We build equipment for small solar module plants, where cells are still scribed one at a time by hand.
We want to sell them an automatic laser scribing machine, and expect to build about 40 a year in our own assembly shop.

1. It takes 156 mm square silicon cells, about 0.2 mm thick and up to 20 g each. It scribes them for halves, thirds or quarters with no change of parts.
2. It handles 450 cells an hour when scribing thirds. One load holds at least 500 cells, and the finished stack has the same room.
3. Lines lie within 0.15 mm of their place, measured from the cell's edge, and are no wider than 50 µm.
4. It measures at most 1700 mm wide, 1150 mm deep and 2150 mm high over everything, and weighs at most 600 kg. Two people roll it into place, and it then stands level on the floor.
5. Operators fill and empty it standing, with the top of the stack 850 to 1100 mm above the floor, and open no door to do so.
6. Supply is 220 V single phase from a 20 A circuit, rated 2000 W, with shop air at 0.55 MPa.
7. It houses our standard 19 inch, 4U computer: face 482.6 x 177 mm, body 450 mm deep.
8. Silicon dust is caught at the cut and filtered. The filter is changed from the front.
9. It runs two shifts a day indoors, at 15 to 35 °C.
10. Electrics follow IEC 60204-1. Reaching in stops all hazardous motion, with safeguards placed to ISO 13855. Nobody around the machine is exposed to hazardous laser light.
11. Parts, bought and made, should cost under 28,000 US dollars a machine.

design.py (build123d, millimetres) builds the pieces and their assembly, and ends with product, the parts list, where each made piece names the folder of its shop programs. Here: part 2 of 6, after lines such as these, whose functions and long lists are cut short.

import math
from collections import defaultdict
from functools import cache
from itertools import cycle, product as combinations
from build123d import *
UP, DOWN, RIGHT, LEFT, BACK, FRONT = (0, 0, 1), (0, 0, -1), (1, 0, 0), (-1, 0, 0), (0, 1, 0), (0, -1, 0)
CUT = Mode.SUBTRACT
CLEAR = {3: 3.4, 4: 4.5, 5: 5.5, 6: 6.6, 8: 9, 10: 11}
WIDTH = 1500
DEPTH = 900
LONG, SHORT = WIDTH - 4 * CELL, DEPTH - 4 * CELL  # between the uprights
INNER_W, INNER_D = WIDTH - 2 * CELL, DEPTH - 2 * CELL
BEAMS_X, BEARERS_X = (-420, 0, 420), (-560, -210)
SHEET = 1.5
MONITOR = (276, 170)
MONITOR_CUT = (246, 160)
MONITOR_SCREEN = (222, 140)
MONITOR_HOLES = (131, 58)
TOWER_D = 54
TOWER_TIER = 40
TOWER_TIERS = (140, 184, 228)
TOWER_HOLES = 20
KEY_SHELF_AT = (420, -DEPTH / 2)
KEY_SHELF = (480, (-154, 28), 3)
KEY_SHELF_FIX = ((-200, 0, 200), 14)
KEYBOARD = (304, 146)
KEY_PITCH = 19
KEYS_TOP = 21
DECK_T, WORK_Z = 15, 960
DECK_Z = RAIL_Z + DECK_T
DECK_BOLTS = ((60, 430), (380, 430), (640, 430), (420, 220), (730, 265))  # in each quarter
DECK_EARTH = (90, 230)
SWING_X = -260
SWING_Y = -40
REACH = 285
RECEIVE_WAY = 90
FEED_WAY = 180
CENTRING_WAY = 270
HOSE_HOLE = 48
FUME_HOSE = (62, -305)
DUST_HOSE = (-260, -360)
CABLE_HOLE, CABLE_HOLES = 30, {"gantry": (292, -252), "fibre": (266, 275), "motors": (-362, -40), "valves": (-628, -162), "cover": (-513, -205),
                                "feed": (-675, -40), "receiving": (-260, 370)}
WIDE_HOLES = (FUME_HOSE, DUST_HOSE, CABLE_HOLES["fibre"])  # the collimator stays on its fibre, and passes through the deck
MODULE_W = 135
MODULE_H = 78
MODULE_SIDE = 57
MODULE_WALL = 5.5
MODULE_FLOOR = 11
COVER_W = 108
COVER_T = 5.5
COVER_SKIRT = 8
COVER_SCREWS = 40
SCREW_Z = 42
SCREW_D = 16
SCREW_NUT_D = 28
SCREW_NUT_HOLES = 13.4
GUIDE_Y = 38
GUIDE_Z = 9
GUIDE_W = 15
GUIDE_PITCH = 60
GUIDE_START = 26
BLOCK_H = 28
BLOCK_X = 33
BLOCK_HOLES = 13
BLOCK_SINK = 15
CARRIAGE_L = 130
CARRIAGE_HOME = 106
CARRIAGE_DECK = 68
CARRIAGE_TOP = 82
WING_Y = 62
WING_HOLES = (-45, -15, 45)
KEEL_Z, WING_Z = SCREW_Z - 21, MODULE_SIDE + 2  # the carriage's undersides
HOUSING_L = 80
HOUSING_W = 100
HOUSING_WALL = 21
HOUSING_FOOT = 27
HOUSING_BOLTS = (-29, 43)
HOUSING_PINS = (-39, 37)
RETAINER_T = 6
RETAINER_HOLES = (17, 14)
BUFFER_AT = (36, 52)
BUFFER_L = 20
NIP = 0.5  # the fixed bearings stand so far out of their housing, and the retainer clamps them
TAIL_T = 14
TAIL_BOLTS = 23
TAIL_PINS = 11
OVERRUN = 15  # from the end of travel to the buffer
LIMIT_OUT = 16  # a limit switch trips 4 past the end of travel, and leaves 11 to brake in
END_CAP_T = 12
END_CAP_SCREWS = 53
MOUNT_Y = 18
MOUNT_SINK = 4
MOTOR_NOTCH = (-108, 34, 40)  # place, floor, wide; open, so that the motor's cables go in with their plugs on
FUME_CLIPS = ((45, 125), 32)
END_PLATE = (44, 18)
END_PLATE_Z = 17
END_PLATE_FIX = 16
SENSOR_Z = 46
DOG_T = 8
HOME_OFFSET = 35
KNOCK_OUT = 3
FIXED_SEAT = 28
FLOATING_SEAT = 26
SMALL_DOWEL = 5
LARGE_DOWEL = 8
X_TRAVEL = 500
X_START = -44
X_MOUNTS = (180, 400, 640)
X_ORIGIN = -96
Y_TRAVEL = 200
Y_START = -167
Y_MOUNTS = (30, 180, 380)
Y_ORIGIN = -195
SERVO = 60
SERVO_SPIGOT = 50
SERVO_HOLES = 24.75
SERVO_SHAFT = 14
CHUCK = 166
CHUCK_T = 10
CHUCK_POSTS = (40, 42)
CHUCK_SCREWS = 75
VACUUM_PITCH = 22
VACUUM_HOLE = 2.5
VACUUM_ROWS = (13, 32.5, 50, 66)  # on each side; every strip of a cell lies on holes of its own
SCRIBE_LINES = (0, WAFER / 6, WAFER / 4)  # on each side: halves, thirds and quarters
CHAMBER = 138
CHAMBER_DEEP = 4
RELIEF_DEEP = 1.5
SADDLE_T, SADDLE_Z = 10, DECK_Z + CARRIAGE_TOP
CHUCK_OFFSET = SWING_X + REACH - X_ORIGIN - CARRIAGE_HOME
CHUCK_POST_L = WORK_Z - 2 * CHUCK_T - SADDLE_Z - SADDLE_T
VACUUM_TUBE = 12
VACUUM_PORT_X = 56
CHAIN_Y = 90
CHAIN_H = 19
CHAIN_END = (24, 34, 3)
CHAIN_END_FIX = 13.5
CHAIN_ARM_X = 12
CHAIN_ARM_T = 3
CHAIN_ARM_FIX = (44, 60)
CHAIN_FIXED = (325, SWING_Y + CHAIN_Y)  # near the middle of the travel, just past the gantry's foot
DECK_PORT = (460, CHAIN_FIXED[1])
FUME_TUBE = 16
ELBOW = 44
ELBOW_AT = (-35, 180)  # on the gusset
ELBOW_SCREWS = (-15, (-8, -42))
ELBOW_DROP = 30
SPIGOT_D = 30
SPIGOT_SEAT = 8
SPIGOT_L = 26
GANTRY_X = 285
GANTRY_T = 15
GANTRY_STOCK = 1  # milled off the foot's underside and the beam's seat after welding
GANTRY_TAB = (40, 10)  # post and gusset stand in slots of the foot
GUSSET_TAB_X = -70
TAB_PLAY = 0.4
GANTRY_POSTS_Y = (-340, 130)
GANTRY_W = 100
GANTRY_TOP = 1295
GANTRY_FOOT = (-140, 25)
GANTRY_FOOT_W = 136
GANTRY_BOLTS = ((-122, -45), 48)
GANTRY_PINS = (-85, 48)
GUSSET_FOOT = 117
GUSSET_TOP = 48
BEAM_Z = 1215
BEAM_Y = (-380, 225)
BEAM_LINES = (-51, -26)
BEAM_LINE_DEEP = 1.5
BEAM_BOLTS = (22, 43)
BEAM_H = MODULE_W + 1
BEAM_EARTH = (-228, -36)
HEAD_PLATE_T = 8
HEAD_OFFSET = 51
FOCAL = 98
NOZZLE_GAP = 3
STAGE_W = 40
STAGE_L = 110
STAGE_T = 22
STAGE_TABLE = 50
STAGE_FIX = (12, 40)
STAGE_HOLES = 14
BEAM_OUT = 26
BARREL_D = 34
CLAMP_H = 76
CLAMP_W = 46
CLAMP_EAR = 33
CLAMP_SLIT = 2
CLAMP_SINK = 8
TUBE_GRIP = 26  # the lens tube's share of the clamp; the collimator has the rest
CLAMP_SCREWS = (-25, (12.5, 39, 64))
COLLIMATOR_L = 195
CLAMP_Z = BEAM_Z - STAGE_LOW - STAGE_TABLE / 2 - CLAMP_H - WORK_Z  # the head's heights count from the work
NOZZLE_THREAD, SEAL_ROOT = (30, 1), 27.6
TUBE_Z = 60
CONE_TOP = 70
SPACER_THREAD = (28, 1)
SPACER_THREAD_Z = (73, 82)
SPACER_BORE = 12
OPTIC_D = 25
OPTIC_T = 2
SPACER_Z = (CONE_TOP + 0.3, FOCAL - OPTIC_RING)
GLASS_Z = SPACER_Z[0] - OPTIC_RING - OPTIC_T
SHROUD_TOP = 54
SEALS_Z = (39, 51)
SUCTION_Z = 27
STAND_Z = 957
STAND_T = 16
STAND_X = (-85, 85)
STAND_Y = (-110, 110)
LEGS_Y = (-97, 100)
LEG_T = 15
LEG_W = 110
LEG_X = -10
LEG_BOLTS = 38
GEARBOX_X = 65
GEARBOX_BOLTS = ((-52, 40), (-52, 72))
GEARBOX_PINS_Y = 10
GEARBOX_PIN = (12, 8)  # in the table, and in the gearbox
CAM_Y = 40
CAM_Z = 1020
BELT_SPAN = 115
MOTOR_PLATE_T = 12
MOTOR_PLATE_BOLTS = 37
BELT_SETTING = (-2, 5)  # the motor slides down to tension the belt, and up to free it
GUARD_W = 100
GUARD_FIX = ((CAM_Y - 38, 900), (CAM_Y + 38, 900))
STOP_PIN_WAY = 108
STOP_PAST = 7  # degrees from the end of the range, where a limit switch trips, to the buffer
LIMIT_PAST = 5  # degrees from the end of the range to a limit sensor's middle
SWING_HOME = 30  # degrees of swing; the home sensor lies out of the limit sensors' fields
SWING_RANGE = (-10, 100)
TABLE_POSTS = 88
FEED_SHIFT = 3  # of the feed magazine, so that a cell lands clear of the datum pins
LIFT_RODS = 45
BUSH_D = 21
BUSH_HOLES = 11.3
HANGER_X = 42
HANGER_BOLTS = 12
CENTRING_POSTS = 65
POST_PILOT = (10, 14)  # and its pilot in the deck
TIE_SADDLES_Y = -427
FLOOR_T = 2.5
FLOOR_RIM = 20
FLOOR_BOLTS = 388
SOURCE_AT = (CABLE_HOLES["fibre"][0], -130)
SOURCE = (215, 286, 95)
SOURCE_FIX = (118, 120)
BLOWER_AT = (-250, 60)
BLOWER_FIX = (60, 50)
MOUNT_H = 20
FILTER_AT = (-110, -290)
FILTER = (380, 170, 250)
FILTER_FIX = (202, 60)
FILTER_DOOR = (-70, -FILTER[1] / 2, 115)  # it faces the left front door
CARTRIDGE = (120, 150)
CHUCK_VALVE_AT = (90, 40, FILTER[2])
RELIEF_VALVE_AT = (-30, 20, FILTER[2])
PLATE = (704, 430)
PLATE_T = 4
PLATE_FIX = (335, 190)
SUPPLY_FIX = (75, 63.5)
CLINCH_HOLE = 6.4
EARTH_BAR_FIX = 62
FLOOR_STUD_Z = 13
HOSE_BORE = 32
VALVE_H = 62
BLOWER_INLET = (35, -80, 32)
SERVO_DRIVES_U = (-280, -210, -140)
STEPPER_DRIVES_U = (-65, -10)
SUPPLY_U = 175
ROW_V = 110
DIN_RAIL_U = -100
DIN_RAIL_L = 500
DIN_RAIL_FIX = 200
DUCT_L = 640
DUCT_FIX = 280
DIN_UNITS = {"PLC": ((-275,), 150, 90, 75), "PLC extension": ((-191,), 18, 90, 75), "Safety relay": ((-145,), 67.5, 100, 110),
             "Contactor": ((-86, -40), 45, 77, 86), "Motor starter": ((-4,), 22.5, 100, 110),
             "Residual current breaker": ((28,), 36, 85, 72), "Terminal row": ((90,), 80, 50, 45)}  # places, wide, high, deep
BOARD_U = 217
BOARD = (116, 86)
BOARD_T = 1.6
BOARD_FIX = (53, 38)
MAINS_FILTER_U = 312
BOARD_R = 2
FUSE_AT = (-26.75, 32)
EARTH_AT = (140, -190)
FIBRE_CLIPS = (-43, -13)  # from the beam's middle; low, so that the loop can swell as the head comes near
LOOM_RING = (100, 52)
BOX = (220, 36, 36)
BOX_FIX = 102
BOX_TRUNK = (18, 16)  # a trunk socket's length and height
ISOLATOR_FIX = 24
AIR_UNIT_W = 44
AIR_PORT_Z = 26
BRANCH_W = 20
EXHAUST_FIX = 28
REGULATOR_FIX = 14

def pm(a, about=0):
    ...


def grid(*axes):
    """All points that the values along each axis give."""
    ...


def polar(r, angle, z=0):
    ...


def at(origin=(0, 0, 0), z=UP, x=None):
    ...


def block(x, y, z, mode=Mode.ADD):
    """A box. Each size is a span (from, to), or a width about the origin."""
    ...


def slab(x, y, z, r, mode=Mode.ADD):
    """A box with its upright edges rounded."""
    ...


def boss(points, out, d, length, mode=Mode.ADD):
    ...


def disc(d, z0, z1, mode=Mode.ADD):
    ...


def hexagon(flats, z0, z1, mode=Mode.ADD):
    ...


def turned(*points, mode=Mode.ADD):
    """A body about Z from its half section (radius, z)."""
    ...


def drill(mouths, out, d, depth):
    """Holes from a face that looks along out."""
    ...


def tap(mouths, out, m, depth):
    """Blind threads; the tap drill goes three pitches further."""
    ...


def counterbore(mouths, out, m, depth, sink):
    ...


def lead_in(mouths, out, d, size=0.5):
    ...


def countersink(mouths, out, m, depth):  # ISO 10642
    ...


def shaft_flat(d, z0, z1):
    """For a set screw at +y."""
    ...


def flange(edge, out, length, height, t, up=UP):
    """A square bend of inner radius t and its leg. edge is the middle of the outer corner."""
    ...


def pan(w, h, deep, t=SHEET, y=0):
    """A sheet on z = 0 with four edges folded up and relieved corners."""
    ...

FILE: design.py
def make_monitor():
    with BuildPart() as monitor:
        block(MONITOR[0] - 24, MONITOR[1], (0, 6))
        block(MONITOR[0], MONITOR[1] - 26, (0, 2))
        block(*MONITOR_SCREEN, (4, 6), CUT)
        slab(MONITOR_CUT[0] - 2, MONITOR_CUT[1] - 2, (-36, 0), 2)
        drill(grid(pm(MONITOR_HOLES[0]), pm(MONITOR_HOLES[1]), 2), UP, CLEAR[4], 2)
    return monitor.part


def make_button_body():  # for a 16 mm panel hole
    with BuildPart() as body:
        slab(25, 19, (0, 6), 1.5)
        disc(16, -12, 0)
        block(11, 11, (-34, -12))
    return body.part


def make_button_cap():
    with BuildPart() as cap:
        slab(21, 15, (6, 10), 1.5)
        chamfer(cap.edges().group_by(Axis.Z)[-1], 0.8)
    return cap.part


def make_selector_knob():
    with BuildPart() as knob:
        disc(15, 6, 10)
        with Locations((0, 0, 15)):
            Box(4, 14, 10, rotation=(0, 0, -45))
    return knob.part


def make_stop_button_body():
    with BuildPart() as body:
        disc(22, 0, 6)
        disc(16, -12, 0)
        block(11, 11, (-34, -12))
    return body.part


def make_stop_button_head():
    with BuildPart() as head:
        turned((0, 6), (7, 6), (7, 13), (16, 14), (16, 21), (12, 25), (0, 27))
    return head.part


def make_ring_nut():
    with BuildPart() as nut:
        hexagon(20, 0, 4)
        Hole(8)
    return nut.part


def make_tower_body():
    with BuildPart() as body:
        r, top = TOWER_D / 2, TOWER_TIERS[-1] + TOWER_TIER
        turned((4, -4), (6, -4), (6, 0), (30, 0), (30, 7), (17, 16), (14, 30), (14, 68), (18, 80), (r, 84), (r, top + 2), (r - 3, top + 4), (0, top + 4), (0, 25), (4, 25))
        boss([(0, -18, 48)], BACK, 38, 36)  # folding knuckle
        drill([(0, -18, 48)], FRONT, 12, 3)
        for z in range(108, 132, 5):  # buzzer's grille
            block(12, (-r, 3 - r), pm(1.25, z), CUT)
        for z in TOWER_TIERS:
            turned((r - 3, z), (r + 1, z), (r + 1, z + TOWER_TIER), (r - 3, z + TOWER_TIER), mode=CUT)
        drill(grid(pm(TOWER_HOLES), 0, 0), DOWN, 4, 8)
    return body.part


def make_keyboard():
    with BuildPart() as keyboard:
        slab(*KEYBOARD, (0, 16), 8)
        chamfer(keyboard.edges().group_by(Axis.Z)[-1], 2)
        with BuildSketch(Plane.XY.offset(16)):
            with GridLocations(KEY_PITCH, KEY_PITCH, 15, 6):
                Rectangle(15, 15)
            with Locations((-KEY_PITCH, -2.5 * KEY_PITCH)):
                Rectangle(4 * KEY_PITCH + 15, 15)
        extrude(amount=KEYS_TOP - 16)
    return keyboard.part


def make_keyboard_shelf():
    wide, deep, thick = KEY_SHELF
    with BuildPart() as shelf:
        slab(wide, deep, (0, thick), 10)
        drill(grid(*KEY_SHELF_FIX, thick), UP, CLEAR[4], thick)
    return shelf.part


def make_mouse():
    with BuildPart() as mouse:
        for z, x, a, b in ((0, 0, 50, 28), (10, 0, 53, 31), (22, 3, 46, 27), (31, 7, 30, 18), (35, 9, 10, 6)):
            with BuildSketch(Plane((x, 0, z))):
                Ellipse(a, b)
        loft()
        boss([(-28, -3, 21)], BACK, 20, 6)  # wheel
    return mouse.part


# ---------------------------------------------------------------- equipment in the base

def floor_fixings(middle, fix, z):
    return grid(pm(fix[0], middle[0]), pm(fix[1], middle[1]), z)


def floor_nuts(z):
    return floor_fixings(SOURCE_AT, SOURCE_FIX, z) + floor_fixings(BLOWER_AT, BLOWER_FIX, z) + floor_fixings(FILTER_AT, FILTER_FIX, z)


def make_floor_pan():
    with BuildPart() as floor:
        pan(INNER_W - 4, INNER_D - 4, FLOOR_RIM, FLOOR_T)
        drill(grid(BEAMS_X, pm(FLOOR_BOLTS), FLOOR_T), UP, CLEAR[6], FLOOR_T)
        drill(floor_nuts(FLOOR_T), UP, CLINCH_HOLE, FLOOR_T)
        drill([(INNER_W / 2 - 2, 0, FLOOR_STUD_Z)], RIGHT, 4, FLOOR_T)
    return floor.part


def footed_case(size, fix):
    slab(size[0], size[1], (0, size[2]), 5)
    slab(2 * fix[0] + 16, 2 * fix[1] + 24, (0, 3), 4)
    drill(floor_fixings((0, 0), fix, 3), UP, CLEAR[5], 3)


def make_laser_source():
    with BuildPart() as source:
        footed_case(SOURCE, SOURCE_FIX)
        drill(grid((-68, 0, 68), -SOURCE[1] / 2, SOURCE[2] / 2), FRONT, 60, 4)  # fans
        boss([(0, SOURCE[1] / 2, 60)], BACK, 16, 25)  # fibre outlet
    return source.part


FILTER_PORTS = [(x - FILTER_AT[0], -40, FILTER[2]) for x, _ in (FUME_HOSE, DUST_HOSE)]


def make_dust_filter():
    with BuildPart() as box:
        footed_case(FILTER, FILTER_FIX)
        boss(FILTER_PORTS[:1], UP, HOSE_BORE, SPIGOT_L)
        drill([FILTER_PORTS[1], RELIEF_VALVE_AT], UP, HOSE_BORE, 18)
        drill([CHUCK_VALVE_AT], UP, 16, 12)
        drill([FILTER_DOOR], FRONT, *CARTRIDGE)
        boss([(BLOWER_AT[0] - FILTER_AT[0] + BLOWER_INLET[0], FILTER[1] / 2, MOUNT_H + BLOWER_INLET[2])], BACK, HOSE_BORE, SPIGOT_L)
    return box.part


def make_filter_cartridge():
    d, length = CARTRIDGE
    with BuildPart() as cartridge:
        turned((30, 0), (d / 2 - 0.1, 0), (d / 2 - 0.1, -8), (d / 2 - 6, -8), (d / 2 - 6, -length), (30, -length))
    return cartridge.part


def make_filter_cover():  # with its three captive thumb screws
    with BuildPart() as cover:
        disc(CARTRIDGE[0] + 44, 0, 3)
        knobs = [polar(CARTRIDGE[0] / 2 + 11, way, 3) for way in (90, 210, 330)]
        boss(knobs, UP, 8, 6)
        boss([(x, y, 9) for x, y, _ in knobs], UP, 20, 7)
    return cover.part


def make_relief_valve():  # opens to the clean side at 0.1 bar, so that the blower always has its cooling air
    with BuildPart() as valve:
        disc(HOSE_BORE, -15, 0)
        hexagon(41, 0, 10)
        disc(40, 10, 62)
        disc(52, 62, 96)  # inlet silencer
    return valve.part


def make_chuck_valve():  # shuts off the blower and vents the chuck
    with BuildPart() as valve:
        disc(16, -10, 0)
        hexagon(24, 0, 8)
        slab(36, 36, (8, VALVE_H - 14), 4)
        disc(VACUUM_TUBE + 6, VALVE_H - 14, VALVE_H)
        disc(VACUUM_TUBE, VALVE_H - 12, VALVE_H, CUT)
        slab((-52, -17), 30, (12, VALVE_H - 18), 3)  # coil
    return valve.part


def make_vacuum_valve():  # shuts off the blower and vents the table, so that the cell can be lifted
    with BuildPart() as valve:
        disc(HOSE_BORE, -15, VALVE_H + SPIGOT_L)
        hexagon(41, 0, 8)
        slab(50, 50, (8, VALVE_H), 6)
        slab(38, (24, 70), (14, VALVE_H - 6), 4)  # coil
        boss([(0, -25, VALVE_H / 2)], FRONT, 22, 12)  # vent with silencer
    return valve.part


def make_blower():
    with BuildPart() as blower:
        boss([(0, 70, 125)], BACK, 230, 70)  # side channel
        fillet(blower.edges().filter_by(GeomType.CIRCLE), 25)
        boss([(0, -90, 125)], BACK, 104, 160)  # motor
        boss(grid(pm(BLOWER_INLET[0]), *BLOWER_INLET[1:]), BACK, 38, 175)  # silencers of inlet and outlet
        boss(grid(pm(BLOWER_INLET[0]), *BLOWER_INLET[1:]), FRONT, HOSE_BORE, SPIGOT_L)
        block(90, 130, (3, 80))
        block(70, 70, (170, 205))  # terminal box
        slab(2 * BLOWER_FIX[0] + 24, 2 * BLOWER_FIX[1] + 30, (0, 3), 5)
        drill(floor_fixings((0, 0), BLOWER_FIX, 3), UP, CLEAR[5], 3)
    return blower.part


def make_rubber_mount():
    with BuildPart() as mount:
        disc(20, 0, MOUNT_H)
        disc(5, -6, 0)
        disc(5, MOUNT_H - 8, MOUNT_H, CUT)
    return mount.part


def drive_fixings(z):
    return (grid(SERVO_DRIVES_U, pm(81, ROW_V), z) + grid(STEPPER_DRIVES_U, pm(56, ROW_V), z) + grid(MAINS_FILTER_U, pm(51, -ROW_V), z)
            + floor_fixings((SUPPLY_U, ROW_V), SUPPLY_FIX, z))


def make_back_plate():
    with BuildPart() as plate:
        slab(*PLATE, (-PLATE_T, 0), 5)
        drill(grid(pm(PLATE_FIX[0]), pm(PLATE_FIX[1]), 0), UP, CLEAR[6], PLATE_T)
        drill(drive_fixings(0) + grid(pm(DIN_RAIL_FIX, DIN_RAIL_U), -ROW_V, 0) + grid(pm(DUCT_FIX), 0, 0), UP, 4, PLATE_T)
        drill(grid(pm(EARTH_BAR_FIX, EARTH_AT[0]), EARTH_AT[1], 0), UP, 4, PLATE_T)
        drill(floor_fixings((BOARD_U, -ROW_V), BOARD_FIX, 0), UP, 3, PLATE_T)
    return plate.part


def eared_case(w, h, deep):
    slab(w, h, (0, deep), 2)
    block(w - 6, h + 24, (0, 3))
    drill(grid(0, pm(h / 2 + 6), 3), UP, CLEAR[4], 3)


def make_servo_drive():
    with BuildPart() as drive:
        eared_case(45, 150, 135)
        block((-18, -6), (-65, 20), (135, 147))  # power plug
        for y in (-50, -10, 30):
            block((4, 16), pm(14, y), (135, 141))  # signal sockets
        block((4, 16), pm(8, 58), (135, 141))  # safe torque off
    return drive.part


def make_stepper_drive():
    with BuildPart() as drive:
        eared_case(34, 100, 76)
        for y in pm(26):
            block(12, pm(17, y), (76, 86))
    return drive.part


def make_mains_filter():
    with BuildPart() as case:
        eared_case(56, 90, 42)
    return case.part


def make_power_supply():
    with BuildPart() as supply:
        block(215, 115, (0, 30))
        block((90, 108), 90, (16, 30), CUT)  # terminals
        drill([(-40, 0, 30)], UP, 60, 2)
        for x in pm(SUPPLY_FIX[0]):  # mounting brackets
            block(pm(8, x), 2 * SUPPLY_FIX[1] + 12, (0, 3))
        drill(floor_fixings((0, 0), SUPPLY_FIX, 3), UP, CLEAR[4], 3)
    return supply.part


def make_din_rail():
    with BuildPart() as rail:
        block(DIN_RAIL_L, 27, (0, 7.5))
        block(DIN_RAIL_L, 35, (6.5, 7.5))
        block(DIN_RAIL_L, 25, (1, 7.5), CUT)
        drill(grid(pm(DIN_RAIL_FIX), 0, 1), UP, CLEAR[4], 1)
    return rail.part


def terminals(name):
    pitch = 8 if name in ("Safety relay", "PLC extension") else 10
    count = int(DIN_UNITS[name][1] // pitch)
    return [pitch * (k - (count - 1) / 2) for k in range(count)]


def make_din_unit(name):
    _, w, h, deep = DIN_UNITS[name]
    with BuildPart() as unit:
        block(w, h, (3, deep - 16))
        block(w, h / 2, (deep - 16, deep))
        block(w, 35, (6.5, 7.5), CUT)
        block(w, 33, (3, 6.5), CUT)
        drill(grid(terminals(name), pm(h * 3 / 8), deep - 16), UP, 5.5, 4)  # terminal screws
    return unit.part


def make_wire_duct():
    with BuildPart() as duct:
        block(DUCT_L, 40, (0, 60))
        block(DUCT_L, 36, (2, 60), CUT)
        with Locations((0, 0, 36)):
            with GridLocations(20, 1, 31, 1):
                Box(10, 40, 48, mode=CUT)
        drill(grid(pm(DUCT_FIX), 0, 2), UP, CLEAR[4], 2)
    return duct.part


def make_earth_lug():
    with BuildPart() as lug:
        slab(9, (-4.5, 14), (0, 1), 4)
        Hole(CLEAR[4] / 2)
    return lug.part


def earth_ways():
    return grid([8 * k - 52 for k in range(14)], 0, 8)


def make_earth_bar():
    with BuildPart() as bar:
        block(2 * EARTH_BAR_FIX + 12, 12, (0, 8))
        boss(earth_ways(), UP, 6, 3)  # terminal screws
        drill(grid(pm(EARTH_BAR_FIX), 0, 8), UP, CLEAR[4], 8)
    return bar.part


def make_loom_ring():
    w, h = LOOM_RING
    with BuildPart() as ring:
        with BuildSketch(Plane.XZ):
            with Locations((0, h / 2)):
                RectangleRounded(w, h, 6)
                RectangleRounded(w - 6, h - 6, 3, mode=CUT)
        extrude(amount=8, both=True)
        block(12, 16, (h - 3, h), CUT)
        Hole(CLEAR[5] / 2)
    return ring.part


def box_ports():
    return grid([16 * k - 88 for k in range(12)], pm(8), BOX[2])


def make_junction_box():
    with BuildPart() as box:
        slab(BOX[0], BOX[1], (0, BOX[2] - 4), 4)
        boss(box_ports(), DOWN, 11, 4)  # keyed M8 sockets
        for s in (-1, 1):  # M23 sockets of the trunk cables
            boss([(s * BOX[0] / 2, 0, BOX_TRUNK[1])], (s, 0, 0), 23, BOX_TRUNK[0])
        counterbore(grid(pm(BOX_FIX), 0, BOX[2]), UP, 5, BOX[2], BOX[2] - 7)
    return box.part


def make_interlock_board():
    with BuildPart() as board:
        slab(*BOARD, (0, BOARD_T), BOARD_R)
        drill(floor_fixings((0, 0), BOARD_FIX, BOARD_T), UP, 3.2, BOARD_T)
        drill([(*FUSE_AT, BOARD_T)], UP, 2.7, BOARD_T)
    return board.part


def make_isolator_handle():
    with BuildPart() as handle:
        slab(64, 64, (0, 6), 4)
        disc(38, 6, 14)
        slab(10, 44, (14, 32), 3)
        disc(8, -SHEET, 0)
        drill(grid(pm(ISOLATOR_FIX), pm(ISOLATOR_FIX), 6), UP, CLEAR[4], 6)
    return handle.part


def make_isolator_switch():
    with BuildPart() as switch:
        slab(58, 58, (-50, -SHEET), 3)
        drill(grid(pm(ISOLATOR_FIX), pm(ISOLATOR_FIX), -SHEET), UP, 4, 12)
    return switch.part


def make_gland():  # M16
    with BuildPart() as gland:
        disc(16, -10, 0)
        hexagon(22, 0, 5)
        turned((0, 5), (10, 5), (10, 18), (7, 23), (0, 23))
        Hole(5)
    return gland.part


def make_gland_nut():
    with BuildPart() as nut:
        hexagon(19, 0, 2.8)
        Hole(8)
    return nut.part


def air_unit():
    """A body of the air set, on the panel's outer face. The air flows along +x."""
    block(AIR_UNIT_W, 40, (0, 48))
    drill(grid(pm(REGULATOR_FIX), 0, 0), DOWN, 4, 8)


def make_hand_valve():
    with BuildPart() as valve:
        air_unit()
        boss([(0, 20, AIR_PORT_Z)], BACK, 34, 12)
        block(40, (32, 48), pm(5, AIR_PORT_Z))  # handle
        drill([(12, 40, AIR_PORT_Z + 5)], UP, 8, 10)  # for a padlock
    return valve.part


def make_air_regulator():
    with BuildPart() as unit:
        air_unit()
        block((AIR_UNIT_W / 2, AIR_UNIT_W / 2 + BRANCH_W), 36, (6, 46))  # branch to the ejectors, with the pressure switch
        boss([(0, -20, AIR_PORT_Z)], FRONT, 36, 75)  # filter bowl
        boss([(0, 20, AIR_PORT_Z)], BACK, 30, 40)  # knob
        disc(38, 48, 66)  # gauge
    return unit.part


def make_dump_valve():
    with BuildPart() as valve:
        air_unit()
        block(30, (-55, -20), pm(15, AIR_PORT_Z))  # coils and spool switches
        disc(22, 48, 66)  # silencer
    return valve.part


def make_bulkhead_union():  # the outer tube leaves along -x
    with BuildPart() as union:
        disc(16, -12, 0)
        disc(14, -24, AIR_PORT_Z + 8)
        hexagon(19, 0, 5)
        boss([(0, 0, AIR_PORT_Z)], LEFT, 13, 22)
    return union.part


def make_exhaust_port():
    with BuildPart() as port:
        slab(2 * EXHAUST_FIX + 14, 50, (0, 8), 6)
        disc(HOSE_BORE, -SHEET - SPIGOT_L, 0)
        disc(44, 8, 60)  # silencer
        Hole(13)
        drill(grid(pm(EXHAUST_FIX), 0, 0), DOWN, 4, 8)
    return port.part


# ---------------------------------------------------------------- deck; its top lies on z = 0

SWING = Pos(SWING_X, SWING_Y)
X_MODULE = Pos(X_ORIGIN, SWING_Y, DECK_Z)
Y_MODULE = at((GANTRY_X - GANTRY_T, Y_ORIGIN, BEAM_Z), LEFT, BACK)
VALVES_AT = (-628, -262)
VALVES_FIX = 50
COVER_AT = CABLE_HOLES["cover"]
COVER = (62, 120, 46)
COVER_FIX = 40
TIE_SADDLES = grid(pm(CENTRING_POSTS, SWING_X), TIE_SADDLES_Y, 0)


def station(way):
    shift = FEED_SHIFT if way == FEED_WAY else 0
    return SWING * Rot(0, 0, way) * Pos(REACH + shift, shift)


def on_deck(frames, points):
    return [(round(p.X, 2), round(p.Y, 2), 0) for frame in frames for point in points for p in [(frame * Pos(*point)).position]]


def deck_bolts(side, z):
    return [(side * x, s * y, z) for x, y in DECK_BOLTS for s in (-1, 1)]


def bush_screws(z):
    return [(s * BUSH_HOLES, y + s * BUSH_HOLES, z) for y in pm(LIFT_RODS) for s in (-1, 1)]


def deck_plate(side):
    lifts, posts = [station(FEED_WAY), station(RECEIVE_WAY)], [Pos(GANTRY_X, y) for y in GANTRY_POSTS_Y]
    block((side * 0.25, side * WIDTH / 2), SHORT - 2, (-DECK_T, 0))
    block((side * 0.25, side * (LONG / 2 - 1)), DEPTH, (-DECK_T, 0))
    countersink(deck_bolts(side, 0), UP, 6, DECK_T)
    for d, mouths in (
        (6, on_deck([X_MODULE], grid(X_MOUNTS, pm(MOUNT_Y)))),
        (10, on_deck(posts, grid(GANTRY_BOLTS[0], pm(GANTRY_BOLTS[1])))),
        (LARGE_DOWEL, on_deck(posts, grid(GANTRY_PINS[0], pm(GANTRY_PINS[1])))),
        (BUSH_D, on_deck(lifts, grid(0, pm(LIFT_RODS)))),
        (4, on_deck(lifts, bush_screws(0)) + grid(VALVES_AT[0], pm(VALVES_FIX, VALVES_AT[1]), 0) + grid(COVER_AT[0], pm(COVER_FIX, COVER_AT[1]), 0)),
        (CLEAR[6], on_deck(lifts, grid(pm(TABLE_POSTS), pm(TABLE_POSTS)) + grid(pm(HANGER_X), pm(HANGER_BOLTS)))),
        (POST_PILOT[0], on_deck([station(CENTRING_WAY)], grid(pm(CENTRING_POSTS), pm(CENTRING_POSTS)))),
        (CLEAR[6], on_deck([SWING], grid(pm(LEG_BOLTS, LEG_X), LEGS_Y))),
        (SMALL_DOWEL, on_deck([SWING], grid(LEG_X, LEGS_Y))),
        (3, grid(CHAIN_FIXED[0], pm(CHAIN_END_FIX, CHAIN_FIXED[1]), 0)),
        (12, [(*DECK_PORT, 0)]),
        (4, grid(pm(DECK_EARTH[0]), DECK_EARTH[1], 0) + TIE_SADDLES + on_deck([Pos(*KEY_SHELF_AT)], grid(*KEY_SHELF_FIX))),
        (HOSE_HOLE, [(*p, 0) for p in WIDE_HOLES]),
        (CABLE_HOLE, [(*p, 0) for p in CABLE_HOLES.values() if p not in WIDE_HOLES]),
    ):
        if mine := [p for p in mouths if p[0] * side > 0]:
            drill(mine, UP, d, DECK_T)


def make_left_deck():
    with BuildPart() as deck:
        deck_plate(-1)
    return deck.part


def make_right_deck():
    with BuildPart() as deck:
        deck_plate(1)
    return deck.part


def make_valve_bank():
    with BuildPart() as bank:
        block(46, 2 * VALVES_FIX + 14, (0, 6))
        block(46, 84, (6, 24))
        for y in (-32, -16, 0, 16, 32):
            slab(40, pm(7.5, y), (24, 62), 1)
            slab(30, pm(7, y), (62, 84), 2)
        drill(grid(0, pm(VALVES_FIX), 6), UP, CLEAR[4], 6)
    return bank.part


def make_cable_cover():
    with BuildPart() as cover:
        block(COVER[0] - 4 * SHEET, COVER[1], (0, SHEET))
        for s in (-1, 1):
            flange((s * COVER[0] / 2, 0, 0), (s, 0, 0), COVER[1], COVER[2], SHEET)
        drill(grid(0, pm(COVER_FIX), 0), DOWN, CLEAR[4], SHEET)
    return cover.part


def make_tie_saddle():
    with BuildPart() as saddle:
        slab(18, 18, (0, 14), 2)
        block(18, 6, (9, 11.5), CUT)
        counterbore([(0, 0, 14)], UP, 4, 14, 10)
    return saddle.part


# ---------------------------------------------------------------- linear modules

def tail_x(travel):
    return CARRIAGE_HOME + travel + CARRIAGE_L / 2 + OVERRUN + BUFFER_L


def guide_holes(travel):
    return [GUIDE_START + GUIDE_PITCH * (k + 0.5) for k in range((travel + 160) // GUIDE_PITCH)]


def base_section(stock=0):
    with BuildSketch() as section:
        with Locations((0, -stock)):
            Rectangle(MODULE_W, MODULE_SIDE + stock, align=(Align.CENTER, Align.MIN))
        with Locations((0, MODULE_FLOOR + stock)):
            Rectangle(MODULE_W - 2 * MODULE_WALL, MODULE_SIDE, align=(Align.CENTER, Align.MIN), mode=CUT)
        with Locations(*grid(pm(MODULE_W / 2), (14, 20))):  # lines along the sides
            Rectangle(2, 2, mode=CUT)
    return section.sketch


def cover_section():
    a, top = COVER_W / 2, MODULE_H
    half = [(a - 3, top - COVER_T), (a - 3, top - COVER_SKIRT), (a, top - COVER_SKIRT), (a, top - 2), (a - 2, top)]
    with BuildSketch() as section:
        Polygon(*half, *[(-y, z) for y, z in half[::-1]], align=None)
    return section.sketch


def sensor_places(travel, side):
    return grid([CARRIAGE_HOME + x for x in (-LIMIT_OUT, HOME_OFFSET, travel + LIMIT_OUT)], side * MODULE_W / 2, SENSOR_Z)

def module_base(start, travel, mounts, side):
    tail = tail_x(travel)
    extrude(Plane.YZ.offset(start) * base_section(), tail + TAIL_T - start)
    for y, play in ((GUIDE_Y, 0), (-GUIDE_Y, 1)):  # milled seats: the first rail lies against a shoulder, and the second is set from it
        slab((GUIDE_START - 8, tail - BUFFER_L + 8), (y - GUIDE_W / 2 - 1, y + GUIDE_W / 2 + play), (GUIDE_Z, MODULE_FLOOR), 6.5, CUT)
    drill(grid(guide_holes(travel), pm(GUIDE_Y), GUIDE_Z), UP, 4, GUIDE_Z)
    counterbore(grid(mounts, pm(MOUNT_Y), MODULE_FLOOR), UP, 6, MODULE_FLOOR, MOUNT_SINK)
    drill(grid(HOUSING_BOLTS[0], pm(HOUSING_BOLTS[1]), MODULE_FLOOR), UP, 6, MODULE_FLOOR)
    drill(grid(HOUSING_PINS[0], pm(HOUSING_PINS[1]), MODULE_FLOOR) + grid(tail + TAIL_T / 2, pm(TAIL_PINS), MODULE_FLOOR), UP, SMALL_DOWEL, MODULE_FLOOR)
    counterbore(grid(tail + TAIL_T / 2, pm(TAIL_BOLTS), 0), DOWN, 5, MODULE_FLOOR, 5.5)
    drill(sensor_places(travel, side), (0, side, 0), 3, MODULE_WALL)
    tap(grid(tail + TAIL_T, pm(END_CAP_SCREWS), MODULE_FLOOR / 2), RIGHT, 4, 10)


def make_scribe_base():
    with BuildPart() as base:
        module_base(X_START, X_TRAVEL, X_MOUNTS, 1)
    return base.part


def make_cross_base():
    with BuildPart() as base:
        module_base(Y_START, Y_TRAVEL, Y_MOUNTS, -1)
        tap(grid(Y_START, pm(END_CAP_SCREWS), MODULE_FLOOR / 2), LEFT, 4, 10)
        drill(grid(FUME_CLIPS[0], MODULE_W / 2, FUME_CLIPS[1]), BACK, 4, MODULE_WALL)
        x, floor, wide = MOTOR_NOTCH
        block(pm(wide / 2, x), (MODULE_W / 2 - MODULE_WALL, MODULE_W / 2), (floor, MODULE_SIDE), CUT)
    return base.part


def make_split_grommet():  # closes the notch round the motor's cables
    x, floor, wide = MOTOR_NOTCH
    wall = (MODULE_W / 2 - MODULE_WALL, MODULE_W / 2)
    with BuildPart() as grommet:
        block(pm(wide / 2, x), wall, (floor, MODULE_SIDE))
        for y in (wall[0] - 1.5, wall[1]):
            block(pm(wide / 2 + 3, x), (y, y + 1.5), (floor - 3, MODULE_SIDE))
        with BuildSketch(Plane.XZ):
            with Locations((x, SCREW_Z)):
                SlotOverall(wide - 3, 10)
        extrude(amount=-MODULE_W, mode=CUT)
    return grommet.part


def cover_screws(travel):
    return grid((-HOUSING_WALL / 2, tail_x(travel) + TAIL_T / 2), pm(COVER_SCREWS), MODULE_H)


def make_scribe_cover(start=-HOUSING_L, travel=X_TRAVEL):
    with BuildPart() as cover:
        extrude(Plane.YZ.offset(start) * cover_section(), tail_x(travel) + TAIL_T - start)
        drill(cover_screws(travel), UP, CLEAR[4], COVER_T)
    return cover.part


def make_cross_cover():
    return make_scribe_cover(Y_START, Y_TRAVEL)


def make_end_cap():
    with BuildPart() as cap:
        with BuildSketch() as outline:
            Rectangle(MODULE_W, MODULE_SIDE, align=(Align.CENTER, Align.MIN))
            Rectangle(COVER_W, MODULE_H, align=(Align.CENTER, Align.MIN))
            fillet(outline.vertices().filter_by(lambda v: v.Y > 0), 5.5)
        extrude(amount=END_CAP_T)
        slab(END_PLATE[0], pm(END_PLATE[1] / 2, END_PLATE_Z), (END_CAP_T - KNOCK_OUT, END_CAP_T), 5.5, CUT)  # place for a connector
        drill(grid(pm(END_PLATE_FIX), END_PLATE_Z, END_CAP_T), UP, 3, END_CAP_T)
        counterbore(grid(pm(END_CAP_SCREWS), MODULE_FLOOR / 2, END_CAP_T), UP, 4, END_CAP_T, 4.5)
    return cap.part


def make_blanking_plate():
    with BuildPart() as plate:
        slab(END_PLATE[0] - 1, END_PLATE[1] - 1, (0, 1), 5.5)
        slab(22, 9, (1, KNOCK_OUT), 2)
        drill(grid(pm(END_PLATE_FIX), 0, 1), UP, CLEAR[3], 1)
    return plate.part


def round_the_screw(x, a, b=None):
    return grid(x, pm(a), pm(b or a, SCREW_Z))


def make_drive_housing():  # carries the fixed bearings and the motor
    top, motor = MODULE_H - COVER_T, (-HOUSING_L, 0, SCREW_Z)
    with BuildPart() as housing:
        with BuildSketch(Plane.XY.offset(MODULE_FLOOR)) as tower:
            Rectangle(HOUSING_WALL, HOUSING_W, align=(Align.MAX, Align.CENTER))
            Rectangle(HOUSING_L, SERVO, align=(Align.MAX, Align.CENTER))
            fillet(tower.vertices().group_by(Axis.X)[1].filter_by(lambda v: abs(v.Y) < HOUSING_W / 2 - 1), 6.5)
        extrude(amount=top - MODULE_FLOOR)
        block((-HOUSING_L, 0), HOUSING_W, (MODULE_FLOOR, HOUSING_FOOT))
        slab((10 - HOUSING_L, -HOUSING_WALL), 38, (SCREW_Z - 19, top), 6.5, CUT)  # room for coupling and lock nut
        block((-NIP, 0), HOUSING_W, (MODULE_FLOOR, top), CUT)
        drill([(0, 0, SCREW_Z)], RIGHT, FIXED_SEAT, 16)  # two 7001 bearings
        drill([(0, 0, SCREW_Z)], RIGHT, 23, HOUSING_WALL)
        lead_in([(-NIP, 0, SCREW_Z)], RIGHT, FIXED_SEAT)
        drill([motor], LEFT, SERVO_SPIGOT, 4)
        drill([motor], LEFT, 34, 17)
        lead_in([motor], LEFT, SERVO_SPIGOT)
        tap(round_the_screw(-NIP, *RETAINER_HOLES), RIGHT, 4, 10)
        tap(round_the_screw(-HOUSING_L, SERVO_HOLES), LEFT, 5, 12)
        tap(grid(-HOUSING_WALL / 2, pm(COVER_SCREWS), top), UP, 4, 9)
        drill(grid(HOUSING_BOLTS[0], pm(HOUSING_BOLTS[1]), HOUSING_FOOT), UP, CLEAR[6], HOUSING_FOOT)
        drill(grid(HOUSING_PINS[0], pm(HOUSING_PINS[1]), HOUSING_FOOT), UP, SMALL_DOWEL, HOUSING_FOOT)
    return housing.part


def make_bearing_retainer():  # its screws lie flush, out of the ball nut's way when the buffers give
    with BuildPart() as retainer:
        slab(HOUSING_W - 4, 42, (0, RETAINER_T), 3)
        Hole(11.5)
        countersink(grid(pm(RETAINER_HOLES[0]), pm(RETAINER_HOLES[1]), RETAINER_T), UP, 4, RETAINER_T)
        drill(grid(pm(BUFFER_AT[0]), BUFFER_AT[1] - SCREW_Z, RETAINER_T), UP, 6, RETAINER_T)
    return retainer.part


def make_bearing_spacer():
    with BuildPart() as spacer:
        disc(17, 0, 6)
        Hole(6.05)
    return spacer.part


def make_tail_block():  # carries the floating bearing; y is the height over the base's underside
    top = MODULE_H - COVER_T
    with BuildPart() as tail:
        block(HOUSING_W, (MODULE_FLOOR, top), (-TAIL_T, 0))
        drill([(0, SCREW_Z, 0)], UP, FLOATING_SEAT, 9)
        drill([(0, SCREW_Z, 0)], UP, 20, TAIL_T)
        lead_in([(0, SCREW_Z, 0)], UP, FLOATING_SEAT)
        drill(grid(pm(BUFFER_AT[0]), BUFFER_AT[1], 0), UP, 6, TAIL_T)
        tap(grid(pm(COVER_SCREWS), top, -TAIL_T / 2), BACK, 4, 9)
        tap(grid(pm(TAIL_BOLTS), MODULE_FLOOR, -TAIL_T / 2), FRONT, 5, 12)
        drill(grid(pm(TAIL_PINS), MODULE_FLOOR, -TAIL_T / 2), FRONT, SMALL_DOWEL, 11)
    return tail.part


def block_screws(z):
    return [(x + dx, y + dy, z) for x, y in grid(pm(BLOCK_X), pm(GUIDE_Y)) for dx, dy in grid(pm(BLOCK_HOLES), pm(BLOCK_HOLES))]


def make_carriage():
    end = (-CARRIAGE_L / 2, 0, SCREW_Z)
    with BuildPart() as carriage:
        block(CARRIAGE_L, 40, (KEEL_Z, CARRIAGE_DECK))
        block(CARRIAGE_L, 118, (GUIDE_Z + BLOCK_H, CARRIAGE_DECK))
        block(CARRIAGE_L, MODULE_W, (WING_Z, CARRIAGE_TOP))
        block(CARRIAGE_L, COVER_W + 5, (CARRIAGE_DECK, CARRIAGE_TOP), CUT)  # the cover passes between the wings
        counterbore(block_screws(CARRIAGE_DECK), UP, 4, CARRIAGE_DECK - GUIDE_Z - BLOCK_H, BLOCK_SINK)
        drill([end], LEFT, SCREW_NUT_D, 42)
        drill([end], LEFT, 27, CARRIAGE_L)
        lead_in([end], LEFT, SCREW_NUT_D)
        tap(round_the_screw(end[0], SCREW_NUT_HOLES), LEFT, 5, 12)
        tap(grid(WING_HOLES, pm(WING_Y), CARRIAGE_TOP), UP, 5, 12)
    return carriage.part


def make_sensor_dog():  # hangs from the carriage's load plate, over the sensors
    with BuildPart() as dog:
        slab(24, (MODULE_SIDE - CARRIAGE_TOP - 3, 4), (0, DOG_T), 1.5)
        drill(grid(pm(6), 0, DOG_T), UP, CLEAR[3], DOG_T)
    return dog.part


def make_limit_sensor():  # senses toward +y
    with BuildPart() as sensor:
        slab(12, (-16, 10), (0, 8), 1)
        Hole(CLEAR[3] / 2)
    return sensor.part


def guide_bar(span, play, mode=Mode.ADD):
    w, n, h = GUIDE_W / 2 + play, 5.5 + play, 15 + play
    half = [(w, 0), (w, 6.8), (n, 8.7), (n, 10.2), (w, 12), (w, h)]
    with BuildSketch(Plane.YZ.offset(span[0])) as section:
        Polygon(*half, *[(-y, z) for y, z in half[::-1]], align=None)
    extrude(section.sketch, span[1] - span[0], mode=mode)


def make_guide_rail(travel):
    holes = guide_holes(travel)
    with BuildPart() as rail:
        guide_bar((GUIDE_START, holes[-1] + GUIDE_PITCH / 2), 0)
        drill(grid(holes, 0, 15), UP, CLEAR[4], 15)
        drill(grid(holes, 0, 15), UP, 7.5, 5.3)
    return rail.part


def make_guide_block():
    with BuildPart() as carriage:
        block(39.4, 34, (4.3, BLOCK_H))
        block(61.4, 33, (4.3, BLOCK_H - 1.2))  # end caps with wipers
        guide_bar(pm(31), 0.05, CUT)
        drill(grid(pm(BLOCK_HOLES), pm(BLOCK_HOLES), BLOCK_H), UP, 4, 5)
    return carriage.part


def make_ball_screw(travel):
    tail = tail_x(travel)
    with BuildPart() as screw:
        disc(SCREW_D, 0, tail)
        disc(12, -31, 0)
        disc(10, -47, tail + 11)
        shaft_flat(10, -47, -34)
        turned((4.8, tail + 8), (6, tail + 8), (6, tail + 9.1), (4.8, tail + 9.1), mode=CUT)  # circlip groove
    return screw.part


def make_ball_nut():
    with BuildPart() as nut:
        disc(48, -10, 0)
        block(48, 40, (-10, 0), Mode.INTERSECT)
        disc(SCREW_NUT_D - 0.02, 0, 40)
        disc(SCREW_D + 0.1, -10, 40, CUT)
        drill(grid(pm(SCREW_NUT_HOLES), pm(SCREW_NUT_HOLES), 0), UP, CLEAR[5], 10)
    return nut.part


def make_coupling():  # set screws at z = 8 and 26
    with BuildPart() as coupling:
        turned((SERVO_SHAFT / 2, 0), (16, 0), (16, 14), (13, 14), (13, 20), (16, 20), (16, 34), (5, 34), (5, 18), (SERVO_SHAFT / 2, 18))
        drill(grid(0, 16, (8, 26)), BACK, 4, 16)
    return coupling.part


def make_servo_case(length):  # the flange lies on z = 0, and the leads leave at +x
    with BuildPart() as case:
        block(SERVO, SERVO, (-length, -7))
        chamfer(case.edges().filter_by(Axis.Z), 17.5)
        slab(SERVO, SERVO, (-7, 0), 4)
        disc(SERVO_SPIGOT - 0.02, 0, 3)
        for z in (12 - length, 40 - length):
            block((SERVO / 2, SERVO / 2 + 8), 18, pm(9, z))  # encoder and power sockets
        drill(grid(pm(SERVO_HOLES), pm(SERVO_HOLES), 0), UP, CLEAR[5], 7)
        disc(SERVO_SHAFT + 0.1, 10 - length, 3, CUT)
        disc(31, 34.9 - length, -14.9, CUT)
    return case.part


def make_servo_rotor(length):
    with BuildPart() as rotor:
        disc(SERVO_SHAFT, 11 - length, 30)
        chamfer(rotor.edges().sort_by(Axis.Z)[-1], 0.5)
        shaft_flat(SERVO_SHAFT, 10, 30)
        disc(30, 35 - length, -15)
    return rotor.part


# ---------------------------------------------------------------- chuck

def chuck_posts(z):
    return grid(pm(CHUCK_POSTS[0]), pm(CHUCK_POSTS[1]), z)


def both_sides(places):
    return sorted({s * y for y in places for s in (-1, 1)})


def saddle_screws(z):
    return grid([x - CHUCK_OFFSET for x in WING_HOLES[::2]], pm(WING_Y), z)


def make_saddle():
    with BuildPart() as saddle:
        slab(pm(CARRIAGE_L / 2 + 2, -CHUCK_OFFSET), MODULE_W + 1, (0, SADDLE_T), 4)
        drill(saddle_screws(SADDLE_T), UP, CLEAR[5], SADDLE_T)
        counterbore(chuck_posts(0), DOWN, 5, SADDLE_T, 5.5)
        tap(grid(pm(6, -CHUCK_OFFSET), (MODULE_W + 1) / 2, 4), BACK, 3, 9)
        drill(grid(CHAIN_ARM_X, CHAIN_ARM_FIX, SADDLE_T), UP, 4, SADDLE_T)
    return saddle.part


def make_chain_arm():
    with BuildPart() as arm:
        slab(CHAIN_END[0], (CHAIN_ARM_FIX[0] - 8, CHAIN_Y + CHAIN_END_FIX + 6), (0, CHAIN_ARM_T), 3)
        drill(grid(0, CHAIN_ARM_FIX, CHAIN_ARM_T), UP, CLEAR[4], CHAIN_ARM_T)
        drill(grid(0, pm(CHAIN_END_FIX, CHAIN_Y), CHAIN_ARM_T), UP, 3, CHAIN_ARM_T)
    return arm.part


def make_chain_end():
    length, wide, ear = CHAIN_END
    with BuildPart() as end:
        slab(length, wide, (0, ear), 2)
        block(length, 20, (0, CHAIN_H))
        block(length, 15, (2, CHAIN_H - 2), CUT)
        drill(grid(0, pm(CHAIN_END_FIX), ear), UP, CLEAR[3], ear)
    return end.part


def make_post(d, length, m):
    with BuildPart() as post:
        disc(d, 0, length)
        chamfer(post.edges().filter_by(GeomType.CIRCLE), 0.5)
        tap([(0, 0, length)], UP, m, 14)
        tap([(0, 0, 0)], DOWN, m, 14)
    return post.part


def make_chuck_post():
    return make_post(14, CHUCK_POST_L, 5)


def make_chuck_base():
    with BuildPart() as base:
        slab(CHUCK, CHUCK, (0, CHUCK_T), 5)
        counterbore(chuck_posts(CHUCK_T), UP, 5, CHUCK_T, 5.5)
        drill([(VACUUM_PORT_X, 0, CHUCK_T)], UP, 12, CHUCK_T)  # M12 x 1.5
        drill(grid(pm(CHUCK_SCREWS), pm(CHUCK_SCREWS), CHUCK_T), UP, CLEAR[4], CHUCK_T)
    return base.part


def make_chuck_plate():
    with BuildPart() as plate:
        slab(CHUCK, CHUCK, (0, CHUCK_T), 5)
        slab(CHAMBER, CHAMBER, (0, CHAMBER_DEEP), 12, CUT)  # vacuum chamber
        for y in both_sides(SCRIBE_LINES):  # beam reliefs
            block(CHUCK, pm(2.25, y), (CHUCK_T - RELIEF_DEEP, CHUCK_T), CUT)
        drill(grid(pm(CHUCK_SCREWS), pm(CHUCK_SCREWS), 0), DOWN, 4, CHUCK_T)
        with Locations(*grid(0, both_sides(VACUUM_ROWS), CHUCK_T)):
            with GridLocations(VACUUM_PITCH, 0, 6, 1):
                Hole(VACUUM_HOLE / 2)
    return plate.part


def make_hose_elbow():
    mouth = (ELBOW / 2, 0, -ELBOW_DROP)
    with BuildPart() as elbow:
        block(ELBOW, ELBOW, (-ELBOW_DROP - 20, 0))
        disc(FUME_TUBE, -ELBOW_DROP, 0, CUT)  # M16 x 1
        drill([mouth], RIGHT, 22, ELBOW / 2 + 10)
        drill([mouth], RIGHT, SPIGOT_D, SPIGOT_SEAT)
        lead_in([mouth], RIGHT, SPIGOT_D)
        drill(grid(ELBOW_SCREWS[0], ELBOW / 2, ELBOW_SCREWS[1]), BACK, CLEAR[4], ELBOW)
    return elbow.part


def make_hose_spigot():  # pressed in 0.06 tight; takes a hose of 32 bore
    r = SPIGOT_D / 2 + 0.03
    with BuildPart() as spigot:
        turned((12, 0.5 - SPIGOT_SEAT), (r - 0.5, 0.5 - SPIGOT_SEAT), (r, 1.5 - SPIGOT_SEAT), (r, 0), (16, 0), (16, SPIGOT_L - 1), (15, SPIGOT_L), (12, SPIGOT_L))
    return spigot.part


# ---------------------------------------------------------------- gantry; x = 0 is the post plates' left face

def make_gantry_foot():
    with BuildPart() as foot:
        slab(GANTRY_FOOT, GANTRY_FOOT_W, (0, GANTRY_T), 12)
        block((-GANTRY_STOCK - TAB_PLAY / 2, GANTRY_T + TAB_PLAY / 2), GANTRY_TAB[0] + TAB_PLAY, (0, GANTRY_T), CUT)
        block(pm((GANTRY_TAB[0] + TAB_PLAY) / 2, GUSSET_TAB_X), GANTRY_T + TAB_PLAY, (0, GANTRY_T), CUT)
        counterbore(grid(GANTRY_BOLTS[0], pm(GANTRY_BOLTS[1]), GANTRY_T), UP, 10, GANTRY_T, 9)
        drill(grid(GANTRY_PINS[0], pm(GANTRY_PINS[1]), GANTRY_T), UP, LARGE_DOWEL, GANTRY_T)
    return foot.part


def make_gantry_post():  # y counts from the beam's middle
    low, top = DECK_Z + GANTRY_T - BEAM_Z, GANTRY_TOP - BEAM_Z
    with BuildPart() as post:
        block(GANTRY_W, (low, top), (-GANTRY_STOCK, GANTRY_T))
        block(GANTRY_TAB[0], (low - GANTRY_TAB[1], low), (-GANTRY_STOCK, GANTRY_T))
        block(GANTRY_W, (-BEAM_H / 2, top), (-GANTRY_STOCK, 0), CUT)  # the beam's seat, with a shoulder to stand on
        drill(grid(pm(BEAM_BOLTS[0]), pm(BEAM_BOLTS[1]), GANTRY_T), UP, CLEAR[8] + 0.5, GANTRY_T)
    return post.part


def make_gantry_gusset():  # z = 0 is its rear face
    high = BEAM_Z - BEAM_H / 2 - DECK_Z - GANTRY_T - 2
    with BuildPart() as gusset:
        with BuildSketch():
            Polygon((-GUSSET_FOOT, 0), (-GANTRY_STOCK, 0), (-GANTRY_STOCK, high), (-GUSSET_TOP, high), (-GUSSET_FOOT, 30), align=None)
            with Locations((GUSSET_TAB_X, 0)):
                Rectangle(*GANTRY_TAB, align=(Align.CENTER, Align.MAX))
        extrude(amount=GANTRY_T)
        tap([(ELBOW_AT[0] - x, ELBOW_AT[1] + z, 0) for x, z in grid(*ELBOW_SCREWS)], DOWN, 4, 8)  # for the hose elbow
    return gusset.part


def make_gantry_beam():  # x is the product's y
    with BuildPart() as beam:
        slab(BEAM_Y, BEAM_H, (0, GANTRY_T), 2)
        drill([(y + dy, dz, GANTRY_T) for y in GANTRY_POSTS_Y for dy, dz in grid(pm(BEAM_BOLTS[0]), pm(BEAM_BOLTS[1]))], UP, 8, GANTRY_T)
        drill(grid([Y_ORIGIN + x for x in Y_MOUNTS], pm(MOUNT_Y), GANTRY_T), UP, 6, GANTRY_T)
        drill([(*BEAM_EARTH, GANTRY_T)], UP, 4, GANTRY_T)
        tap([(BEAM_Y[1], v, GANTRY_T / 2) for v in FIBRE_CLIPS], RIGHT, 4, 10)  # for the fibre's clips
        for v in BEAM_LINES:
            block(BEAM_Y, pm(2.25, v), (GANTRY_T - BEAM_LINE_DEEP, GANTRY_T), CUT)
    return beam.part


# ---------------------------------------------------------------- laser head, behind the front post

def head_plate_screws(z):
    return grid(WING_HOLES[1:], pm(WING_Y), z)


def make_head_plate():
    with BuildPart() as plate:
        slab((-HEAD_OFFSET - 24, 56), MODULE_W + 1, (0, HEAD_PLATE_T), 4)
        drill(head_plate_screws(HEAD_PLATE_T), UP, CLEAR[5], HEAD_PLATE_T)
        drill(grid(pm(STAGE_FIX[0], -HEAD_OFFSET), pm(STAGE_FIX[1]), HEAD_PLATE_T), UP, CLEAR[4], HEAD_PLATE_T)
        tap(grid(pm(6), -(MODULE_W + 1) / 2, 4), FRONT, 3, 9)
    return plate.part


def dovetail(length, play, mode=Mode.ADD):
    with BuildSketch(Plane.XZ) as section:
        Polygon((-8 - play, 10), (8 + play, 10), (11 + play, 15 + play), (-11 - play, 15 + play), align=None)
    extrude(section.sketch, length / 2, both=True, mode=mode)


def make_focus_stage():  # y points up
    with BuildPart() as stage:
        block(STAGE_W, STAGE_L, (0, STAGE_T - 2))
        block(STAGE_W, STAGE_L - 10, (10, STAGE_T), CUT)
        dovetail(STAGE_L - 10, 0)
        boss([(0, STAGE_L / 2, 11)], BACK, 8, 16)
        boss([(0, STAGE_L / 2 + 16, 11)], BACK, 20, 18)  # micrometer knob
        drill(grid(pm(STAGE_FIX[0]), pm(STAGE_FIX[1]), 0), DOWN, 4, 9)
    return stage.part


def make_focus_table():
    with BuildPart() as table:
        block(STAGE_W, STAGE_TABLE, (10.03, STAGE_T))
        dovetail(STAGE_TABLE, 0.03, CUT)
        boss([(STAGE_W / 2, 0, 16)], RIGHT, 4, 6)
        boss([(STAGE_W / 2 + 6, 0, 16)], RIGHT, 11, 7)  # lock screw
        drill(grid(pm(STAGE_HOLES), pm(STAGE_HOLES), STAGE_T), UP, 4, 9)
    return table.part


def make_head_bracket(slit=True):  # two slit clamps on one bore; the beam runs along z, and the stage lies at +x
    leg, screws = BEAM_OUT - 8, grid(CLAMP_SCREWS[0], CLAMP_W / 2, CLAMP_SCREWS[1])
    with BuildPart() as bracket:
        block((-CLAMP_EAR, BEAM_OUT), CLAMP_W, (0, CLAMP_H))
        block((leg, BEAM_OUT), CLAMP_W, (CLAMP_H, CLAMP_H + STAGE_TABLE))
        disc(BARREL_D, 0, CLAMP_H, CUT)
        lead_in([(0, 0, 0)], DOWN, BARREL_D)
        drill(grid(leg, pm(STAGE_HOLES), pm(STAGE_HOLES, CLAMP_H + STAGE_TABLE / 2)), LEFT, CLEAR[4], 8)
        drill(screws, BACK, 5, CLAMP_W)
        counterbore(screws, BACK, 5, CLAMP_W / 2, CLAMP_SINK)
        if slit:
            block((-CLAMP_EAR, 0), CLAMP_SLIT, (0, CLAMP_H), CUT)
            block((-CLAMP_EAR, 0), CLAMP_W, pm(CLAMP_SLIT / 2, TUBE_GRIP), CUT)
    return bracket.part


def make_collimator():
    with BuildPart() as collimator:
        turned((0, 0), (BARREL_D / 2 - 0.02, 0), (BARREL_D / 2 - 0.02, 150), (8, 160), (5, COLLIMATOR_L), (0, COLLIMATOR_L))
        disc(14, 0, 3, CUT)
    return collimator.part


def make_lens_tube():
    top, r, seat = CLAMP_Z + TUBE_GRIP, BARREL_D / 2 - 0.02, OPTIC_D / 2 + 0.05
    cone, ring, lens = NOZZLE_THREAD[0] / 2, SPACER_THREAD[0] / 2, FOCAL + OPTIC_T
    with BuildPart() as tube:
        turned((11, TUBE_Z), (19, TUBE_Z), (19, CLAMP_Z), (r, CLAMP_Z), (r, top - 1), (r - 1, top), (11, top))
        disc(2 * seat, TUBE_Z, lens, CUT)
        disc(2 * ring - 1, TUBE_Z, SPACER_Z[1], CUT)
        disc(2 * ring, TUBE_Z, SPACER_THREAD_Z[1] + 2, CUT)
        disc(2 * cone - 1, TUBE_Z, SPACER_THREAD_Z[0], CUT)
        disc(2 * cone, TUBE_Z, CONE_TOP + 1, CUT)
    return tube.part


def make_focus_lens():
    with BuildPart() as lens:
        with BuildSketch(Plane.XZ):
            with BuildLine():
                Polyline((0, 3.2), (0, 0), (12.5, 0), (12.5, 2), (10.9, 2))
                RadiusArc((10.9, 2), (0, 3.2), -51.7)
            make_face()
        revolve(axis=Axis.Z)
    return lens.part


def make_lens_spacer():  # M28 x 1; the lens's retaining ring, which stays in when the cone comes off
    with BuildPart() as spacer:
        disc(SPACER_THREAD[0] - 1.4, *SPACER_Z)
        disc(SPACER_THREAD[0], *SPACER_THREAD_Z)
        disc(SPACER_BORE, *SPACER_Z, CUT)
        drill(grid(pm(8.5), 0, SPACER_Z[0]), DOWN, 2, 3)  # for a pin wrench
    return spacer.part


def make_guard_glass():
    with BuildPart() as glass:
        disc(OPTIC_D, 0, OPTIC_T)
    return glass.part


def make_nozzle_cone():  # M30 x 1 at the top
    with BuildPart() as cone:
        turned((1.5, NOZZLE_GAP), (3, NOZZLE_GAP), (10, 35), (14.47, 35), (14.97, 36), (14.97, SHROUD_TOP), (19, SHROUD_TOP), (19, TUBE_Z), (14, TUBE_Z),
               (14, TUBE_Z + 2), (15, TUBE_Z + 2), (15, CONE_TOP), (6, CONE_TOP), (6, 36), (3, 36), (3, 16), (1.5, 16))
        disc(OPTIC_D + 0.1, GLASS_Z, CONE_TOP, CUT)  # the guard glass comes out in this seat, under its O-ring
        for z in SEALS_Z:
            turned((SEAL_ROOT / 2, z - 1), (16, z - 1), (16, z + 1), (SEAL_ROOT / 2, z + 1), mode=CUT)
    return cone.part


def make_nozzle_shroud():  # the underside slopes up, so that suction doesn't lift the cell
    with BuildPart() as shroud:
        turned((7, NOZZLE_GAP), (9, NOZZLE_GAP), (21, 13), (21, SHROUD_TOP), (15.5, SHROUD_TOP), (15, SHROUD_TOP - 1), (15, 16), (7, 8))
        drill([(0, 21, SUCTION_Z)], BACK, FUME_TUBE, 10)  # M16 x 1
        drill([(0, 21, sum(SEALS_Z) / 2)], BACK, 4, 10)
    return shroud.part


def make_o_ring(middle, cord):
    with BuildPart() as ring:
        Torus(middle / 2, cord / 2)
    return ring.part


# ---------------------------------------------------------------- swing unit

MOTOR_Z, MOTOR_X = CAM_Z - BELT_SPAN, GEARBOX_X - MOTOR_PLATE_T
LEG_H = STAND_Z - STAND_T - DECK_Z


def make_stand_leg():
    with BuildPart() as leg:
        block(LEG_W, LEG_H, LEG_T)
        for s in (-1, 1):
            tap(grid(pm(LEG_BOLTS), s * LEG_H / 2, 0), (0, s, 0), 6, 14)
            drill([(0, s * LEG_H / 2, 0)], (0, s, 0), SMALL_DOWEL, 11)
    return leg.part


def motor_plate_bolts(z):
    return grid(MOTOR_X + MOTOR_PLATE_T / 2 - 1, pm(MOTOR_PLATE_BOLTS, CAM_Y), z)


def make_stand_table():
    with BuildPart() as table:
        slab(STAND_X, STAND_Y, (-STAND_T, 0), 4)
        slab((GEARBOX_X, STAND_X[1] + 20), pm(GUARD_W / 2 + 9, CAM_Y), (-STAND_T, 0), 8.5, CUT)  # for belt and guard
        counterbore(grid(pm(LEG_BOLTS, LEG_X), LEGS_Y, 0), UP, 6, STAND_T, 7)
        counterbore(motor_plate_bolts(0), UP, 5, STAND_T, 6)
        drill(grid(*GEARBOX_BOLTS, 0), UP, CLEAR[6], STAND_T)
        drill(grid(LEG_X, LEGS_Y, 0), UP, SMALL_DOWEL, STAND_T)
        drill(grid(GEARBOX_BOLTS[0], GEARBOX_PINS_Y, 0), UP, SMALL_DOWEL, GEARBOX_PIN[0])
    return table.part


def make_motor_plate():  # the motor seats on z = 0
    top, setting = STAND_Z - STAND_T - MOTOR_Z, BELT_SETTING[1] - BELT_SETTING[0]
    with BuildPart() as plate:
        block(90, (-36, top), (0, MOTOR_PLATE_T))
        with BuildSketch():
            with Locations((0, sum(BELT_SETTING) / 2)):
                SlotCenterToCenter(setting, SERVO_SPIGOT + 0.2, rotation=90)
                with GridLocations(2 * SERVO_HOLES, 2 * SERVO_HOLES, 2, 2):
                    SlotCenterToCenter(setting, CLEAR[5], rotation=90)
        extrude(amount=MOTOR_PLATE_T, mode=CUT)
        drill([(y - CAM_Y, z - MOTOR_Z, 0) for y, z in GUARD_FIX], DOWN, 4, MOTOR_PLATE_T)
        tap([(y - CAM_Y, top, x - MOTOR_X) for x, y, _ in motor_plate_bolts(0)], BACK, 5, 12)
    return plate.part


STOP_WAYS = [STOP_PIN_WAY + end + s * STOP_PAST for end, s in zip(SWING_RANGE, (-1, 1))]
SENSOR_WAYS = [STOP_PIN_WAY + swing for swing in (SWING_RANGE[0] - LIMIT_PAST, SWING_HOME, SWING_RANGE[1] + LIMIT_PAST)]  # limit, home, limit
